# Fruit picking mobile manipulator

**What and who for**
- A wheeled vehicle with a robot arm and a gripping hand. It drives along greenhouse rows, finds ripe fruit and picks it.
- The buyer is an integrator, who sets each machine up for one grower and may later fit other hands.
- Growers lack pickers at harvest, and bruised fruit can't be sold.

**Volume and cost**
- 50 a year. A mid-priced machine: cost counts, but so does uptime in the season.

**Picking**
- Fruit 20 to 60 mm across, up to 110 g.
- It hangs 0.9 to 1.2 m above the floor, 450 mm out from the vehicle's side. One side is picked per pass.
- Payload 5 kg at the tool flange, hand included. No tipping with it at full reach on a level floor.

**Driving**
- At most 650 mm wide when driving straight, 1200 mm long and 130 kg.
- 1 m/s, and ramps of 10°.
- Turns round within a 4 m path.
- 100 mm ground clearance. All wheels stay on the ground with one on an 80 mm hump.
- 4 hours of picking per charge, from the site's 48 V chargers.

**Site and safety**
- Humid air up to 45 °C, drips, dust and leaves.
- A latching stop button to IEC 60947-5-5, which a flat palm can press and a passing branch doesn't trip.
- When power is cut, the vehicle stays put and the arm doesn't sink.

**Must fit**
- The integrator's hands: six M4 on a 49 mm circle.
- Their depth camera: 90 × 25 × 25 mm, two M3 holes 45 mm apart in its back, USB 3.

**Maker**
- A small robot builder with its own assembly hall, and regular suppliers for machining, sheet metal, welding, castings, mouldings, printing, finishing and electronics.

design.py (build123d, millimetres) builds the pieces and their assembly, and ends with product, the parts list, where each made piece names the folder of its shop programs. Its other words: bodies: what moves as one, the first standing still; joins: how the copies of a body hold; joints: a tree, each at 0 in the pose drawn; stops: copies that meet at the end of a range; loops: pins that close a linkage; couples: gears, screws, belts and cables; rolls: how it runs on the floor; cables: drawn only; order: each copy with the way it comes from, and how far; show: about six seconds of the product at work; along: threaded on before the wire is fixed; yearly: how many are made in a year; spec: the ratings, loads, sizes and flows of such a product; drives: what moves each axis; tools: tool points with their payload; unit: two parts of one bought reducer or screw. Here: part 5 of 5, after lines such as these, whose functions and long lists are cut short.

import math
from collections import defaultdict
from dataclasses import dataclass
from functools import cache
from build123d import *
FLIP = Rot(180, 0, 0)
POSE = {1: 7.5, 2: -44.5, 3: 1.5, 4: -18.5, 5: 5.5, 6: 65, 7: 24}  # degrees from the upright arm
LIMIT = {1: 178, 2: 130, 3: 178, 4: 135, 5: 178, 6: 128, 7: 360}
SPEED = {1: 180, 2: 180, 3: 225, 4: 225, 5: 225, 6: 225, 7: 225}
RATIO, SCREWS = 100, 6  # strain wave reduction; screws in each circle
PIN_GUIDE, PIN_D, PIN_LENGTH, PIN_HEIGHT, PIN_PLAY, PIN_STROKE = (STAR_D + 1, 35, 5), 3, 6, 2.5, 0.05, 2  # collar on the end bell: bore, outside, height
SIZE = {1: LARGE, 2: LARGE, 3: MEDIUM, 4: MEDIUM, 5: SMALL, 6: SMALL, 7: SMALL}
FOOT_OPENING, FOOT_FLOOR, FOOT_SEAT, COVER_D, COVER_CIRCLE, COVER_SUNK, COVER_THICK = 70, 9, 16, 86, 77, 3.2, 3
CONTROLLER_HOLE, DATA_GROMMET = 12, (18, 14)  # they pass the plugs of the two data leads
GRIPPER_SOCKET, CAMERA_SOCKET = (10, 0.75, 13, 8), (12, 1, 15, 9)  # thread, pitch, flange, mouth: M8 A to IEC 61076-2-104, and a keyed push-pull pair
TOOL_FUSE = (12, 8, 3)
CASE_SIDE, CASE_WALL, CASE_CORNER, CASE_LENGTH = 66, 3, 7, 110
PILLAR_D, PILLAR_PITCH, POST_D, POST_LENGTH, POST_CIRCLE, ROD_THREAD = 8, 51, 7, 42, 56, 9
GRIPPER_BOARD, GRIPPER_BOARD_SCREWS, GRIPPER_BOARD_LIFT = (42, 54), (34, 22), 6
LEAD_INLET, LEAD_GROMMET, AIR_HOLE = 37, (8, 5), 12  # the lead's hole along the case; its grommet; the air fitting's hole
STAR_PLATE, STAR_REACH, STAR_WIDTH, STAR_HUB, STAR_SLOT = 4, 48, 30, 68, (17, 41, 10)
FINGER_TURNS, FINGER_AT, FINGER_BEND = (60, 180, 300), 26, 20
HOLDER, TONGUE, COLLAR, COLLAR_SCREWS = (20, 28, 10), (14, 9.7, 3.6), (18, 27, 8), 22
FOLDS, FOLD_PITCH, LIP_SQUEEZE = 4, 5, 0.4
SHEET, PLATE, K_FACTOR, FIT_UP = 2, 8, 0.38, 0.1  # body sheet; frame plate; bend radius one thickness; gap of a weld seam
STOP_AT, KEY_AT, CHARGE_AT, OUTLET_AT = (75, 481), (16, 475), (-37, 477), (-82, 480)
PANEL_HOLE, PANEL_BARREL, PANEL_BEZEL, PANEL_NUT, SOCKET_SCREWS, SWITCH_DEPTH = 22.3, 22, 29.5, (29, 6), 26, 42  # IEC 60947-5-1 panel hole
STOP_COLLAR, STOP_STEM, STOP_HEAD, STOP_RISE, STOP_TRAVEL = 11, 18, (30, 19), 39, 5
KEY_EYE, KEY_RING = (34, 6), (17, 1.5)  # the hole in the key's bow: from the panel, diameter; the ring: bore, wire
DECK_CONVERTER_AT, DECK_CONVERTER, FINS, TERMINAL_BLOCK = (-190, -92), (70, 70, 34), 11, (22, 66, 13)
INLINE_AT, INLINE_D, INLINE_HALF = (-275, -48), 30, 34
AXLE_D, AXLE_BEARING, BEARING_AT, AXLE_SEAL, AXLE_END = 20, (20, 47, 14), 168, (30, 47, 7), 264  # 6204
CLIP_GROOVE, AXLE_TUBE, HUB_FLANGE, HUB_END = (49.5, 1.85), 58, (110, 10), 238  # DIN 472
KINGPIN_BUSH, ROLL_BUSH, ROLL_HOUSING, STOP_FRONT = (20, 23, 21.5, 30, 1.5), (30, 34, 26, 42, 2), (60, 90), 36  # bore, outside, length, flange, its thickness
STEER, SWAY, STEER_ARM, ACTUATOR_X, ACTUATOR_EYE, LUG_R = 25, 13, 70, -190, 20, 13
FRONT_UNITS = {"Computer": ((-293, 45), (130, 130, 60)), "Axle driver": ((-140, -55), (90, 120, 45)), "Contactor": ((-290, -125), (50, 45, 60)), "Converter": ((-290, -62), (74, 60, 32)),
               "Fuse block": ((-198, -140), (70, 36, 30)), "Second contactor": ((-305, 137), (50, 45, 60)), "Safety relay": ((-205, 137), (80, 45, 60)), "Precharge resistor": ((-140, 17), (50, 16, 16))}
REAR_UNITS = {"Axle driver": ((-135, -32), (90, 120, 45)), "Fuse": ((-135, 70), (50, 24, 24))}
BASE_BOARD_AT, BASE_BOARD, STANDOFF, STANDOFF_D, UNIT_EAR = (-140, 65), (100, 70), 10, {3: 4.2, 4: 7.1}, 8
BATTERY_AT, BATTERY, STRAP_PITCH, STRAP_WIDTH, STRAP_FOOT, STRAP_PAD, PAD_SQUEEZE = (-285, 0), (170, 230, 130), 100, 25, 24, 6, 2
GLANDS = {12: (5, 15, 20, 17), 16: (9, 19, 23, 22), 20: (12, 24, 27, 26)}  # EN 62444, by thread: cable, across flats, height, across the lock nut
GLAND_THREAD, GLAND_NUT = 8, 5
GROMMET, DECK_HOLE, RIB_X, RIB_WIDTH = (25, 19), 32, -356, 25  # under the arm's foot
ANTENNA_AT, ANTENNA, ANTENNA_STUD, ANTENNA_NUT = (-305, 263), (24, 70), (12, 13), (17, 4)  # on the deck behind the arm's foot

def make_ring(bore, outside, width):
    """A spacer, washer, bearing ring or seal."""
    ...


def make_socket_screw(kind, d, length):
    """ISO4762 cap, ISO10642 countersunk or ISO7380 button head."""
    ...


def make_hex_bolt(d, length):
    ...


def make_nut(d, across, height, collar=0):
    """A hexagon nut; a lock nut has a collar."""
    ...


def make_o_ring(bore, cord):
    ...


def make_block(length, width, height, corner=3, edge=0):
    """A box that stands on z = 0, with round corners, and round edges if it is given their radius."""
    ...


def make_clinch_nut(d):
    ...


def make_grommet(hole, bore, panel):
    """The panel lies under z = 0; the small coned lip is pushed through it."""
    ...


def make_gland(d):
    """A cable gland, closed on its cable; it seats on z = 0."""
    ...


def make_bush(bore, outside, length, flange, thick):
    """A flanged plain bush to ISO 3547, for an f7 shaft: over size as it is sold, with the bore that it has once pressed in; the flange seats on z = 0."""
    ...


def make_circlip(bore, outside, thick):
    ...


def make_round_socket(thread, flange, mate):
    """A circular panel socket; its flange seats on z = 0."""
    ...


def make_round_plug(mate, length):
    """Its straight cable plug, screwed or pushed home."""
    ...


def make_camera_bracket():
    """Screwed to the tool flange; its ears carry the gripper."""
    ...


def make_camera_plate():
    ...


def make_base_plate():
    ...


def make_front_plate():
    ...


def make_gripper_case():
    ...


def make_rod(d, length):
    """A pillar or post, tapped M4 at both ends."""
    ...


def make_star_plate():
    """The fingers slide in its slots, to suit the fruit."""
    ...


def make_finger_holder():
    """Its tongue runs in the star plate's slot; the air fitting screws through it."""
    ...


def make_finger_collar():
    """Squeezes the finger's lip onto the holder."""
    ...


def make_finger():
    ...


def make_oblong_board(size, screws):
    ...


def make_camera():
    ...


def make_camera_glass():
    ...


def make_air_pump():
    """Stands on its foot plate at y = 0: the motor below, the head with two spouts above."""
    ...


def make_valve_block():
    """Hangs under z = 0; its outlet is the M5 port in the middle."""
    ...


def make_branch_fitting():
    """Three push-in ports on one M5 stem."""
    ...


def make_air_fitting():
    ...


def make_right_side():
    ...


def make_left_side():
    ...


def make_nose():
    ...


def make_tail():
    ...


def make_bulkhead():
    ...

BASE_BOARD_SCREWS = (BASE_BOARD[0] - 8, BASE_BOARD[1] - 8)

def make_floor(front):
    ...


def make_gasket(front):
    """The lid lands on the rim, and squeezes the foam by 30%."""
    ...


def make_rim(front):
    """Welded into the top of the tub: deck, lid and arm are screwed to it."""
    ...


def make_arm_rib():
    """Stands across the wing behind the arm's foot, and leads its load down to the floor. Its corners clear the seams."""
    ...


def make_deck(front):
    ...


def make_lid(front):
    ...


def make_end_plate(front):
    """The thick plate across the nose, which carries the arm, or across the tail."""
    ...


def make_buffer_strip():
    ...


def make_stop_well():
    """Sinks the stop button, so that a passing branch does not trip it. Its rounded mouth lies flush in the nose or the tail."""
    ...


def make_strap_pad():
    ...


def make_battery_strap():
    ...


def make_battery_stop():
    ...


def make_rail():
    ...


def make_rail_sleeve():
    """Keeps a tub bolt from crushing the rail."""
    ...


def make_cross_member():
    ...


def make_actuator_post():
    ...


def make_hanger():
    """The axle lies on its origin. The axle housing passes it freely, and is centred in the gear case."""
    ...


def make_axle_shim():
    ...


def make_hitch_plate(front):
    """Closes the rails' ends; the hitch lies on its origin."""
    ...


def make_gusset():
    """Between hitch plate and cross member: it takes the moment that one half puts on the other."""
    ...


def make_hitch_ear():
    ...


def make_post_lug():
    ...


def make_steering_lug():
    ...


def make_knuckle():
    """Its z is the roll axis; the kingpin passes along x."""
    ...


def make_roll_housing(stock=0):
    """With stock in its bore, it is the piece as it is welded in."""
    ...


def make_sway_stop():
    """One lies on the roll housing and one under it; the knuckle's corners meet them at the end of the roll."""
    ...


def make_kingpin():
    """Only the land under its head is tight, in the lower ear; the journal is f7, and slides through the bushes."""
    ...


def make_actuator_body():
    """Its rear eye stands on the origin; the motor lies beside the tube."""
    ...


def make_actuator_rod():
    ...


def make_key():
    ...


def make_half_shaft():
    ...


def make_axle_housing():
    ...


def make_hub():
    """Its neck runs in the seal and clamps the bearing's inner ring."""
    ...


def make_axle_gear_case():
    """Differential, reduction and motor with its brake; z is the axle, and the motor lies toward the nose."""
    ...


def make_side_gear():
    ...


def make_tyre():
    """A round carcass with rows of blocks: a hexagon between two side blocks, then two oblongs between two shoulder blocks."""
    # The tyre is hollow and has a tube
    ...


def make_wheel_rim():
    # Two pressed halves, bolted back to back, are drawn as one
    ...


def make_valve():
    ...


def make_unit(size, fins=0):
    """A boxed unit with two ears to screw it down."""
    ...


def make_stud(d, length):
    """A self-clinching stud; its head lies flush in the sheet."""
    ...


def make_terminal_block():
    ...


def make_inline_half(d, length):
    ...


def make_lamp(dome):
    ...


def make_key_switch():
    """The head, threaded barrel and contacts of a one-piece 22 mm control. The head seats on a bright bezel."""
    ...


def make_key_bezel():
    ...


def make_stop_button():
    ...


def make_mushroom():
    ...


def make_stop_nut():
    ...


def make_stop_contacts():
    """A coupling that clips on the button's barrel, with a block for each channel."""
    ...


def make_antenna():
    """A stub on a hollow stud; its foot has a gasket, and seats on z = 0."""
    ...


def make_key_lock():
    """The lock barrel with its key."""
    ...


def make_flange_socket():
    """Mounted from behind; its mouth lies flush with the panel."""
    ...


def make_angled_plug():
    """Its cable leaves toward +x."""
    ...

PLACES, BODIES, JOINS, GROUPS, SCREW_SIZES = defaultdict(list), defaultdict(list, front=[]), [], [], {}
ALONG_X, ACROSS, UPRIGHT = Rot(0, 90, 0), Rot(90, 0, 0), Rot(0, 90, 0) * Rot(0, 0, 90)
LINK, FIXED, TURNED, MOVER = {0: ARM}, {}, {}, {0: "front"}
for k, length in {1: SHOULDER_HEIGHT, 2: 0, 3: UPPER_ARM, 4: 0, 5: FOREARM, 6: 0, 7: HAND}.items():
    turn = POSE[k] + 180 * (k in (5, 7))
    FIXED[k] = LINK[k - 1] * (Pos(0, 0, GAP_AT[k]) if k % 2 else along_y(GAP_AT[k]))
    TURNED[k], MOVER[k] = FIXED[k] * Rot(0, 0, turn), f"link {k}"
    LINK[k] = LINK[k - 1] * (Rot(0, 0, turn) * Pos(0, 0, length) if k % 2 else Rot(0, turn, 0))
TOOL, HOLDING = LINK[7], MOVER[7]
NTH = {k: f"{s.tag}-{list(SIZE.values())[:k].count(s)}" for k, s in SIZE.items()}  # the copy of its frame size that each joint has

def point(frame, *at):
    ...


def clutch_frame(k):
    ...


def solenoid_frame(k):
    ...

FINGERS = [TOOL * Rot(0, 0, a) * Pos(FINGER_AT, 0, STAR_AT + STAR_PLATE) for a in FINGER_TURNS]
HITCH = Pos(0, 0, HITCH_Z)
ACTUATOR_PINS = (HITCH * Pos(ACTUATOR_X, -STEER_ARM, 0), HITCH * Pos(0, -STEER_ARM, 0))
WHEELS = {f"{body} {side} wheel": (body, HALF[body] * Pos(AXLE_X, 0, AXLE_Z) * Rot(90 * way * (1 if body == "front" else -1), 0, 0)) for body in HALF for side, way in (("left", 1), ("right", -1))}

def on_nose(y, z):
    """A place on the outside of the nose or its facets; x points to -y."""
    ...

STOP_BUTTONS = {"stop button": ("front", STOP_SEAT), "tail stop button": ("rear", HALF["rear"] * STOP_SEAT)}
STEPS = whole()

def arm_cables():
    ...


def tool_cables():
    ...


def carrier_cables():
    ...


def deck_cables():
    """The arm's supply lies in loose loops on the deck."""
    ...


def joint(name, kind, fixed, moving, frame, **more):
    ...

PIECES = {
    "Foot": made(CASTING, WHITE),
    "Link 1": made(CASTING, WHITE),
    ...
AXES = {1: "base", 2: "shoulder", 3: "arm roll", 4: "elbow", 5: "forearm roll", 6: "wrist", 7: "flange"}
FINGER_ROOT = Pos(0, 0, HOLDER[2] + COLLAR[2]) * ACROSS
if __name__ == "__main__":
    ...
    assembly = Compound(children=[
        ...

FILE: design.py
        *[at * make_ring(2.2, 4, 10) for at in PLACES["Board spacer 10"]],  # Board spacer 10
        *[at * make_ring(2.2, 4, 6) for at in PLACES["Board spacer 6"]],  # Board spacer 6
        *[at * make_ring(3.2, 6, 8) for at in PLACES["Spacer M3x8"]],  # Spacer M3x8
        *[at * make_ring(3.2, 6, 6) for at in PLACES["Spacer M3x6"]],  # Spacer M3x6
        *[at * make_grommet(*DATA_GROMMET, COVER_THICK) for at in PLACES["Foot grommet"]],  # Foot grommet
        *[at * make_round_socket(16, 20, 12) for at in PLACES["Foot socket"]],  # Foot socket
        *[at * make_round_plug(12, 40) for at in PLACES["Foot plug"]],  # Foot plug
        *[at * make_round_socket(GRIPPER_SOCKET[0], *GRIPPER_SOCKET[2:]) for at in PLACES["Wrist socket"]],  # Wrist socket
        *[at * make_round_plug(GRIPPER_SOCKET[3], 18) for at in PLACES["Wrist plug"]],  # Wrist plug
        *[at * make_round_socket(CAMERA_SOCKET[0], *CAMERA_SOCKET[2:]) for at in PLACES["Camera socket"]],  # Camera socket
        *[at * make_round_plug(CAMERA_SOCKET[3], 18) for at in PLACES["Camera plug"]],  # Camera plug
        *[at * make_block(*TOOL_FUSE) for at in PLACES["Tool fuse"]],  # Tool fuse
        *[at * make_camera_bracket() for at in PLACES["Camera bracket"]],  # Camera bracket
        *[at * make_camera_plate() for at in PLACES["Camera plate"]],  # Camera plate
        *[at * make_base_plate() for at in PLACES["Base plate"]],  # Base plate
        *[at * make_front_plate() for at in PLACES["Front plate"]],  # Front plate
        *[at * make_gripper_case() for at in PLACES["Gripper case"]],  # Gripper case
        *[at * make_rod(PILLAR_D, CASE_LENGTH) for at in PLACES["Pillar"]],  # Pillar
        *[at * make_rod(POST_D, POST_LENGTH) for at in PLACES["Post"]],  # Post
        *[at * make_star_plate() for at in PLACES["Star plate"]],  # Star plate
        *[at * make_finger_holder() for at in PLACES["Finger holder"]],  # Finger holder
        *[at * make_finger_collar() for at in PLACES["Finger collar"]],  # Finger collar
        *[at * make_finger() for at in PLACES["Finger"]],  # Finger
        *[at * make_oblong_board(GRIPPER_BOARD, GRIPPER_BOARD_SCREWS) for at in PLACES["Gripper board"]],  # Gripper board
        *[at * make_camera() for at in PLACES["Camera"]],  # Camera
        *[at * make_camera_glass() for at in PLACES["Camera glass"]],  # Camera glass
        *[at * make_air_pump() for at in PLACES["Air pump"]],  # Air pump
        *[at * make_valve_block() for at in PLACES["Valve block"]],  # Valve block
        *[at * make_branch_fitting() for at in PLACES["Branch fitting"]],  # Branch fitting
        *[at * make_air_fitting() for at in PLACES["Air fitting"]],  # Air fitting
        *[at * make_ring(5.3, 15, 1.2) for at in PLACES["Wide washer M5"]],  # Wide washer M5
        *[at * make_grommet(*LEAD_GROMMET, CASE_WALL) for at in PLACES["Lead grommet"]],  # Lead grommet
        *[at * make_right_side() for at in PLACES["Right side"]],  # Right side
        *[at * make_left_side() for at in PLACES["Left side"]],  # Left side
        *[at * make_nose() for at in PLACES["Nose"]],  # Nose
        *[at * make_tail() for at in PLACES["Tail"]],  # Tail
        *[at * make_bulkhead() for at in PLACES["Bulkhead"]],  # Bulkhead
        *[at * make_stop_well() for at in PLACES["Stop well"]],  # Stop well
        *[at * make_arm_rib() for at in PLACES["Arm rib"]],  # Arm rib
        *[at * make_floor(True) for at in PLACES["Front floor"]],  # Front floor
        *[at * make_rim(True) for at in PLACES["Front rim"]],  # Front rim
        *[at * make_deck(True) for at in PLACES["Front deck"]],  # Front deck
        *[at * make_lid(True) for at in PLACES["Front lid"]],  # Front lid
        *[at * make_gasket(True) for at in PLACES["Front gasket"]],  # Front gasket
        *[at * make_hitch_plate(True) for at in PLACES["Front hitch plate"]],  # Front hitch plate
        *[at * make_floor(False) for at in PLACES["Rear floor"]],  # Rear floor
        *[at * make_rim(False) for at in PLACES["Rear rim"]],  # Rear rim
        *[at * make_deck(False) for at in PLACES["Rear deck"]],  # Rear deck
        *[at * make_lid(False) for at in PLACES["Rear lid"]],  # Rear lid
        *[at * make_gasket(False) for at in PLACES["Rear gasket"]],  # Rear gasket
        *[at * make_hitch_plate(False) for at in PLACES["Rear hitch plate"]],  # Rear hitch plate
        *[at * make_end_plate(True) for at in PLACES["Arm plate"]],  # Arm plate
        *[at * make_end_plate(False) for at in PLACES["Tail plate"]],  # Tail plate
        *[at * make_buffer_strip() for at in PLACES["Buffer strip"]],  # Buffer strip
        *[at * make_battery_strap() for at in PLACES["Battery strap"]],  # Battery strap
        *[at * make_battery_stop() for at in PLACES["Battery stop"]],  # Battery stop
        *[at * make_strap_pad() for at in PLACES["Strap pad"]],  # Strap pad
        *[at * make_rail() for at in PLACES["Rail"]],  # Rail
        *[at * make_rail_sleeve() for at in PLACES["Rail sleeve"]],  # Rail sleeve
        *[at * make_gusset() for at in PLACES["Gusset"]],  # Gusset
        *[at * make_cross_member() for at in PLACES["Cross member"]],  # Cross member
        *[at * make_actuator_post() for at in PLACES["Actuator post"]],  # Actuator post
        *[at * make_hitch_ear() for at in PLACES["Hitch ear"]],  # Hitch ear
        *[at * make_post_lug() for at in PLACES["Post lug"]],  # Post lug
        *[at * make_steering_lug() for at in PLACES["Steering lug"]],  # Steering lug
        *[at * make_sway_stop() for at in PLACES["Sway stop"]],  # Sway stop
        *[at * make_hanger() for at in PLACES["Axle hanger"]],  # Axle hanger
        *[at * make_axle_shim() for at in PLACES["Axle shim"]],  # Axle shim
        *[at * make_knuckle() for at in PLACES["Knuckle"]],  # Knuckle
        *[at * make_roll_housing() for at in PLACES["Roll housing"]],  # Roll housing
        *[at * make_kingpin() for at in PLACES["Kingpin"]],  # Kingpin
        *[at * make_half_shaft() for at in PLACES["Half shaft"]],  # Half shaft
        *[at * make_axle_housing() for at in PLACES["Axle housing"]],  # Axle housing
        *[at * make_hub() for at in PLACES["Hub"]],  # Hub
        *[at * make_oblong_board(BASE_BOARD, BASE_BOARD_SCREWS) for at in PLACES["Base board"]],  # Base board
        *[at * make_bush(*KINGPIN_BUSH) for at in PLACES["Kingpin bush"]],  # Kingpin bush
        *[at * make_bush(*ROLL_BUSH) for at in PLACES["Roll bush"]],  # Roll bush
        *[at * make_circlip(19, 24, 1.2) for at in PLACES["Kingpin circlip"]],  # Kingpin circlip
        *[at * make_circlip(42, CLIP_GROOVE[0], 1.75) for at in PLACES["Bearing circlip"]],  # Bearing circlip
        *[at * make_ring(13, 37, 3) for at in PLACES["Wide washer M12"]],  # Wide washer M12
        *[at * make_actuator_body() for at in PLACES["Steering actuator"]],  # Steering actuator
        *[at * make_actuator_rod() for at in PLACES["Actuator rod"]],  # Actuator rod
        *[at * make_axle_gear_case() for at in PLACES["Axle gear unit"]],  # Axle gear unit
        *[at * make_side_gear() for at in PLACES["Side gear"]],  # Side gear
        *[at * make_ring(AXLE_D, 28.6, AXLE_BEARING[2]) for at in PLACES["Axle bearing inner ring"]],  # Axle bearing inner ring
        *[at * make_ring(29.2, *AXLE_BEARING[1:]) for at in PLACES["Axle bearing outer ring"]],  # Axle bearing outer ring
        *[at * make_ring(*AXLE_SEAL) for at in PLACES["Axle seal"]],  # Axle seal
        *[at * make_key() for at in PLACES["Key"]],  # Key
        *[at * make_tyre() for at in PLACES["Tyre"]],  # Tyre
        *[at * make_wheel_rim() for at in PLACES["Wheel rim"]],  # Wheel rim
        *[at * make_valve() for at in PLACES["Valve"]],  # Valve
        *[at * make_nut(8, 13, 6.8) for at in PLACES["Nut M8"]],  # Nut M8
        *[at * make_nut(6, 10, 5.2, 1.8) for at in PLACES["Lock nut M6"]],  # Lock nut M6
        *[at * make_stud(6, 16) for at in PLACES["Stud M6x16"]],  # Stud M6x16
        *[at * make_ring(4, STANDOFF_D[4], STANDOFF) for at in PLACES["Standoff M4x10"]],  # Standoff M4x10
        *[at * make_ring(17, 30, 3) for at in PLACES["Washer M16"]],  # Washer M16
        *[at * make_nut(16, 24, 14.8, 4.8) for at in PLACES["Lock nut M16"]],  # Lock nut M16
        *[at * make_nut(8, 13, 6.8, 2.4) for at in PLACES["Lock nut M8"]],  # Lock nut M8
        *[at * make_clinch_nut(4) for at in PLACES["Clinch nut M4"]],  # Clinch nut M4
        *[at * make_clinch_nut(6) for at in PLACES["Clinch nut M6"]],  # Clinch nut M6
        *[at * make_ring(3, STANDOFF_D[3], STANDOFF) for at in PLACES["Standoff M3x10"]],  # Standoff M3x10
        *[at * make_grommet(*GROMMET, SHEET) for at in PLACES["Grommet"]],  # Grommet
        *[at * make_gland(12) for at in PLACES["Gland M12"]],  # Gland M12
        *[at * make_gland(16) for at in PLACES["Gland M16"]],  # Gland M16
        *[at * make_gland(20) for at in PLACES["Gland M20"]],  # Gland M20
        *[at * make_nut(12, GLANDS[12][3], GLAND_NUT) for at in PLACES["Gland nut M12"]],  # Gland nut M12
        *[at * make_nut(16, GLANDS[16][3], GLAND_NUT) for at in PLACES["Gland nut M16"]],  # Gland nut M16
        *[at * make_nut(20, GLANDS[20][3], GLAND_NUT) for at in PLACES["Gland nut M20"]],  # Gland nut M20
        *[at * make_lamp(False) for at in PLACES["White lamp"]],  # White lamp
        *[at * make_lamp(True) for at in PLACES["Amber lamp"]],  # Amber lamp
        *[at * make_nut(16, 19, 3) for at in PLACES["Lamp nut"]],  # Lamp nut
        *[at * make_stop_button() for at in PLACES["Stop button"]],  # Stop button
        *[at * make_stop_nut() for at in PLACES["Stop button nut"]],  # Stop button nut
        *[at * make_mushroom() for at in PLACES["Mushroom"]],  # Mushroom
        *[at * make_stop_contacts() for at in PLACES["Stop contacts"]],  # Stop contacts
        *[at * make_key_switch() for at in PLACES["Key switch"]],  # Key switch
        *[at * make_key_bezel() for at in PLACES["Key bezel"]],  # Key bezel
        *[at * make_ring(PANEL_BARREL, *PANEL_NUT) for at in PLACES["Key switch nut"]],  # Key switch nut
        *[at * make_key_lock() for at in PLACES["Key lock"]],  # Key lock
        *[at * make_o_ring(*KEY_RING) for at in PLACES["Key ring"]],  # Key ring
        *[at * make_flange_socket() for at in PLACES["Charging socket"]],  # Charging socket
        *[at * make_flange_socket() for at in PLACES["Outlet"]],  # Outlet
        *[at * make_angled_plug() for at in PLACES["Outlet plug"]],  # Outlet plug
        *[at * make_inline_half(INLINE_D, INLINE_HALF) for at in PLACES["Inline socket"]],  # Inline socket
        *[at * make_inline_half(INLINE_D, INLINE_HALF) for at in PLACES["Inline plug"]],  # Inline plug
        *[at * make_unit(DECK_CONVERTER, FINS) for at in PLACES["Deck converter"]],  # Deck converter
        *[at * make_terminal_block() for at in PLACES["Terminal block"]],  # Terminal block
        *[at * make_unit(FRONT_UNITS["Computer"][1], FINS) for at in PLACES["Computer"]],  # Computer
        *[at * make_unit(FRONT_UNITS["Axle driver"][1]) for at in PLACES["Axle driver"]],  # Axle driver
        *[at * make_unit(FRONT_UNITS["Contactor"][1]) for at in PLACES["Contactor"]],  # Contactor
        *[at * make_unit(FRONT_UNITS["Second contactor"][1]) for at in PLACES["Second contactor"]],  # Second contactor
        *[at * make_unit(FRONT_UNITS["Safety relay"][1]) for at in PLACES["Safety relay"]],  # Safety relay
        *[at * make_unit(FRONT_UNITS["Precharge resistor"][1]) for at in PLACES["Precharge resistor"]],  # Precharge resistor
        *[at * make_antenna() for at in PLACES["Antenna"]],  # Antenna
        *[at * make_nut(ANTENNA_STUD[0], *ANTENNA_NUT) for at in PLACES["Antenna nut"]],  # Antenna nut
        *[at * make_unit(FRONT_UNITS["Converter"][1]) for at in PLACES["Converter"]],  # Converter
        *[at * make_unit(FRONT_UNITS["Fuse block"][1]) for at in PLACES["Fuse block"]],  # Fuse block
        *[at * make_unit(REAR_UNITS["Fuse"][1]) for at in PLACES["Fuse"]],  # Fuse
        *[at * make_block(*BATTERY, 6) for at in PLACES["Battery"]],  # Battery
        *[at * make_socket_screw("button", 3, 6) for at in PLACES["Button screw M3x6"]],  # Button screw M3x6
        *[at * make_socket_screw("button", 4, 10) for at in PLACES["Button screw M4x10"]],  # Button screw M4x10
        *[at * make_socket_screw("button", 4, 12) for at in PLACES["Button screw M4x12"]],  # Button screw M4x12
        *[at * make_socket_screw("button", 4, 8) for at in PLACES["Button screw M4x8"]],  # Button screw M4x8
        *[at * make_socket_screw("cap", 2.5, 8) for at in PLACES["Cap screw M2.5x8"]],  # Cap screw M2.5x8
        *[at * make_socket_screw("cap", 2, 12) for at in PLACES["Cap screw M2x12"]],  # Cap screw M2x12
        *[at * make_socket_screw("cap", 2, 16) for at in PLACES["Cap screw M2x16"]],  # Cap screw M2x16
        *[at * make_socket_screw("cap", 2, 20) for at in PLACES["Cap screw M2x20"]],  # Cap screw M2x20
        *[at * make_socket_screw("cap", 2, 35) for at in PLACES["Cap screw M2x35"]],  # Cap screw M2x35
        *[at * make_socket_screw("cap", 2, 4) for at in PLACES["Cap screw M2x4"]],  # Cap screw M2x4
        *[at * make_socket_screw("cap", 2, 6) for at in PLACES["Cap screw M2x6"]],  # Cap screw M2x6
        *[at * make_socket_screw("cap", 3, 12) for at in PLACES["Cap screw M3x12"]],  # Cap screw M3x12
        *[at * make_socket_screw("cap", 3, 40) for at in PLACES["Cap screw M3x40"]],  # Cap screw M3x40
        *[at * make_socket_screw("cap", 3, 45) for at in PLACES["Cap screw M3x45"]],  # Cap screw M3x45
        *[at * make_socket_screw("cap", 3, 6) for at in PLACES["Cap screw M3x6"]],  # Cap screw M3x6
        *[at * make_socket_screw("cap", 3, 8) for at in PLACES["Cap screw M3x8"]],  # Cap screw M3x8
        *[at * make_socket_screw("cap", 4, 10) for at in PLACES["Cap screw M4x10"]],  # Cap screw M4x10
        *[at * make_socket_screw("cap", 4, 8) for at in PLACES["Cap screw M4x8"]],  # Cap screw M4x8
        *[at * make_socket_screw("cap", 6, 30) for at in PLACES["Cap screw M6x30"]],  # Cap screw M6x30
        *[at * make_socket_screw("cap", 8, 30) for at in PLACES["Cap screw M8x30"]],  # Cap screw M8x30
        *[at * make_socket_screw("cap", 8, 45) for at in PLACES["Cap screw M8x45"]],  # Cap screw M8x45
        *[at * make_socket_screw("cap", 8, 50) for at in PLACES["Cap screw M8x50"]],  # Cap screw M8x50
        *[at * make_hex_bolt(10, 16) for at in PLACES["Hexagon screw M10x16"]],  # Hexagon screw M10x16
        *[at * make_hex_bolt(12, 25) for at in PLACES["Hexagon screw M12x25"]],  # Hexagon screw M12x25
        *[at * make_hex_bolt(8, 16) for at in PLACES["Hexagon screw M8x16"]],  # Hexagon screw M8x16
        *[at * make_socket_screw("sunk", 2.5, 8) for at in PLACES["Sunk screw M2.5x8"]],  # Sunk screw M2.5x8
        *[at * make_socket_screw("sunk", 2, 6) for at in PLACES["Sunk screw M2x6"]],  # Sunk screw M2x6
        *[at * make_socket_screw("sunk", 3, 8) for at in PLACES["Sunk screw M3x8"]],  # Sunk screw M3x8
        *[at * make_socket_screw("sunk", 4, 12) for at in PLACES["Sunk screw M4x12"]],  # Sunk screw M4x12
        *[at * make_socket_screw("sunk", 4, 16) for at in PLACES["Sunk screw M4x16"]],  # Sunk screw M4x16
        *[at * make_socket_screw("sunk", 4, 8) for at in PLACES["Sunk screw M4x8"]],  # Sunk screw M4x8
        *[at * make_socket_screw("sunk", 6, 20) for at in PLACES["Sunk screw M6x20"]],  # Sunk screw M6x20
    ])

product = {
    "name": "Fruit picking mobile manipulator",
    "yearly": 50,
    "pieces": {name: entry if "bought" in entry else {"folder": name.lower().replace(" ", "_"), **entry} for name, entry in PIECES.items()},
    "bodies": dict(BODIES),
    "joins": JOINS,  # the welds are MIG seams; screws without a lock nut are set with thread locker, and air fittings with sealant
    "joints": [
        *[joint(AXES[k], "hinge", MOVER[k - 1], MOVER[k], FIXED[k], range=[-LIMIT[k] - POSE[k], LIMIT[k] - POSE[k]]) for k in SIZE],
        *[joint(f"{AXES[k]} rotor", "hinge", MOVER[k - 1], f"rotor {k}", FIXED[k]) for k in SIZE],
        *[joint(f"{AXES[k]} brake", "slide", MOVER[k - 1], f"brake {k}", solenoid_frame(k) * Rot(0, -90, 0), range=[0, PIN_STROKE]) for k in SIZE if SIZE[k].brake],
        *[joint(f"{AXES[k]} clutch", "hinge", f"rotor {k}", f"star {k}", clutch_frame(k), holds_by=[f"Brake washer-{k}", f"Brake star-{k}"]) for k in SIZE if SIZE[k].brake],
        joint("steering", "hinge", "front", "knuckle", HITCH, range=[-STEER, STEER]),
        joint("sway", "hinge", "knuckle", "rear", HITCH * ALONG_X, range=[-SWAY, SWAY], holds_by="load"),  # on uneven ground
        joint("actuator swing", "hinge", "front", "actuator", ACTUATOR_PINS[0]),
        joint("actuator stroke", "slide", "actuator", "actuator rod", ACTUATOR_PINS[0] * ALONG_X),
        *[joint(wheel, "hinge", body, wheel, Pos(point(at)) * Rot(-90, 0, 0)) for wheel, (body, at) in WHEELS.items()],
        *[joint(f"finger {i}", "hinge", HOLDING, f"finger {i}", at * FINGER_ROOT, range=[-FINGER_BEND, FINGER_BEND], flexes=f"Finger-{i}") for i, at in enumerate(FINGERS, 1)],  # each curls along its whole bellows
        *[joint(name, "slide", body, name, at * FLIP, range=[0, STOP_TRAVEL], holds_by=[f"Mushroom-{i}", f"Stop button-{i}"]) for i, (name, (body, at)) in enumerate(STOP_BUTTONS.items(), 1)],  # each latches inside, and only a twist lets it go
        joint("key", "hinge", "front", "key", on_nose(*KEY_AT), range=[-90, 45], holds_by=["Key lock-1", "Key switch-1"]),  # off, on at 0, and start, from which it springs back
    ],
    "stops": [{"joint": "sway", "at": way * SWAY, "between": ["Knuckle-1", "Sway stop-1"]} for way in (-1, 1)],
    "loops": [{"between": ["actuator rod", "knuckle"], "at": point(ACTUATOR_PINS[1]), "axis": [0, 0, 1]}],
    "couples": [{"follows": f"{AXES[k]} rotor", "drive": AXES[k], "ratio": -RATIO, "between": [f"Wave generator {NTH[k]}", f"Flexspline {NTH[k]}"], "unit": True} for k in SIZE],

    "drives": [
        *[{"joint": AXES[k], "by": [f"Stator {NTH[k]}", f"Magnet rotor {NTH[k]}"], "rated": s.torque[1], "peak": s.torque[2], "speed": SPEED[k], "brake": s.brake} for k, s in SIZE.items()],
        *[{"joint": f"{AXES[k]} brake", "by": [f"Brake solenoid-{k}", f"Brake pin-{k}"], "rated": 0.6, "peak": 1.2, "speed": 100} for k in SIZE if SIZE[k].brake],  # it holds its spring at 1 W, and pulls for 50 ms
        {"joint": "steering", "by": ["Steering actuator-1", "Actuator rod-1"], "rated": 95, "peak": 105, "speed": 10, "brake": True},
        # The two wheels of an axle share one motor and one brake through the differential; each is listed with its half of the torque
        *[{"joint": wheel, "with": list(WHEELS)[i ^ 1], "by": [f"Axle gear unit-{i // 2 + 1}", f"Side gear-{i + 1}"], "rated": 25, "peak": 55, "speed": 360, "brake": True} for i, wheel in enumerate(WHEELS)],
        # One pump and its valves work all three fingers together: pressure closes them, and vacuum opens them
        *[{"joint": f"finger {i}", "by": [f"Finger holder-{i}", f"Finger-{i}"], "rated": 0.07, "peak": 0.09, "speed": 120} for i in (1, 2, 3)],
    ],
    "tools": [{"on": "Wrist end-1", "at": point(TOOL), "payload_kg": 5}],  # the arm's rating; the fingers take fruit to 60 across, or 110 g, and the flange twists it off
    "rolls": {"along": [-1, 0, 0], "wheels": [[wheel, f"Tyre-{i + 1}"] for i, wheel in enumerate(WHEELS)]},
    # 48 V, 40 A, in 6 mm2 cores: battery, main fuse, the loop across the hitch, the fuse block's live feed and 0 V bar, two contactors in series, and the block's switched feed.
    # From the live feed, in 1 mm2: the converter and the precharge (7.5 A fuse), and the charging socket (10 A fuse).
    # From the switched feed, in 2.5 mm2: each axle driver (20 A fuse); in 1.5 mm2: the outlet (15 A fuse), whose lead feeds the deck converter.
    # 24 V, 10 A: the key switch turns the converter on, which feeds base board, safety relay and computer. The base board switches the four lamps.
    # Stop chain, 24 V: each of the safety relay's two channels runs through one contact of each stop button. Crimped splices beside the relay join the two buttons' cables in series.
    # The relay stays off until both buttons are twisted free and the key is turned to start,
    # and it takes that start only through the mirror contacts of both contactors: a welded one is found, and the other has cut the power.
    # The relay's first contact feeds the steering actuator's bridge (2.5 A) and one contactor's coil, its second the other coil. The board reads the actuator's potentiometer.
    # Its third contact puts 10 ohm across the first contactor alone. The board closes the second one, and 5.2 A at most fill the 3 mF of axle drivers and deck converter in 0.15 s.
    # It closes the first once the axle drivers report that the switched feed is within 3 V of the battery, so that the contacts make less than 45 A.
    # When the chain opens, axles, steering and arm lose power. The board also drops both contactors when the computer or its radio link is silent for 0.5 s.
    # The axles brake, and in the four large joints the pins catch the stars, whose clutches slip until the arm stands.
    # Axle motors: phases, Hall encoder and spring brake in one cable from their driver. The drivers hang on the base board's CAN, the rear one by a pair in its feed.
    # That bus ends in 120 ohm on the base board, and in the rear driver, whose jumper is set.
    # 24 V, 20 A, in 2.5 mm2: deck converter, terminal blocks, in-line connector, foot socket, and the controller board with the arm's 10 A fuse, which the converter can blow within seconds.
    # The controller reads a shunt, and holds the arm's draw to 8.5 A (200 W) by slowing the path, as a slow motor takes only a part of its phase current from the rail. Braking energy goes back to the battery.
    # Joints: 24 V and 0 V, each in one core of 1.2 mm2 (16 AWG) all the way to the flange, and CAN run from board to board through the cable tubes.
    # The 24 V lead is threaded by its bare end and soldered into one board, and ends at the next in a keyed XT30 plug (15 A, 30 A peak); under each black cap it parts at another XT30 pair.
    # The first lead leaves the controller by two JST VH contacts a pole, each with a core of 0.6 mm2. The Pico-Lock plugs carry CAN alone, in 22 AWG; their contacts are threaded crimped, and click in.
    # Each board drives its motor (23, 17 or 7.6 A peak) and brake solenoid (1 A to pull, 0.2 A to hold), and reads both magnet rings. The flange's board stores its turn whenever that changes.
    # Tool, 24 V: through the 1.1 A fuse in the wrist end, the M8 socket feeds the gripper board (0.6 A), which switches the pump and both valves.
    # Data: RS-485 from the computer to the controller board; USB 3 with the camera's 5 V from the computer through all joints to the push-pull socket; a coaxial lead from its radio to the antenna.
    # A cable's cores, and the small plugs at its ends and under the black caps, are drawn as one strand
    "cables": arm_cables() + tool_cables() + carrier_cables() + deck_cables(),
    "order": GROUPS + STEPS,
    "show": [
        {"move": {"roll": 300, "base": 60, "shoulder": 25, "elbow": -35, "wrist": -20, "finger 1": -15, "finger 2": -15, "finger 3": -15}, "seconds": 1.5},
        {"move": {"base": 70, "shoulder": -5, "arm roll": 20, "elbow": -20, "forearm roll": -25, "wrist": -35}, "seconds": 1.2},
        {"move": {"finger 1": 18, "finger 2": 18, "finger 3": 18}, "seconds": 0.4},
        {"move": {"flange": 120, "shoulder": 10, "elbow": -40}, "seconds": 0.8},
        {"move": {"base": 135, "shoulder": 35, "arm roll": 0, "elbow": -55, "forearm roll": 0, "wrist": 20, "flange": 0}, "seconds": 1.4},
        {"move": {"finger 1": -15, "finger 2": -15, "finger 3": -15}, "seconds": 0.3},
        {"move": {"roll": 500, "steering": 15, "base": 0, "shoulder": 0, "elbow": 0, "wrist": 0}, "seconds": 1.4},
    ],
    "spec": {
        "grams": 105000,
        "volts": 48,
        "flows": [{"of": "air", "bar": 1, "bore": 2, "in": point(at, 0, 0, -STAR_PLATE - 10), "out": point(at, 0, 0, HOLDER[2] + COLLAR[2] + 3 * FOLD_PITCH)} for at in FINGERS],
    },
}
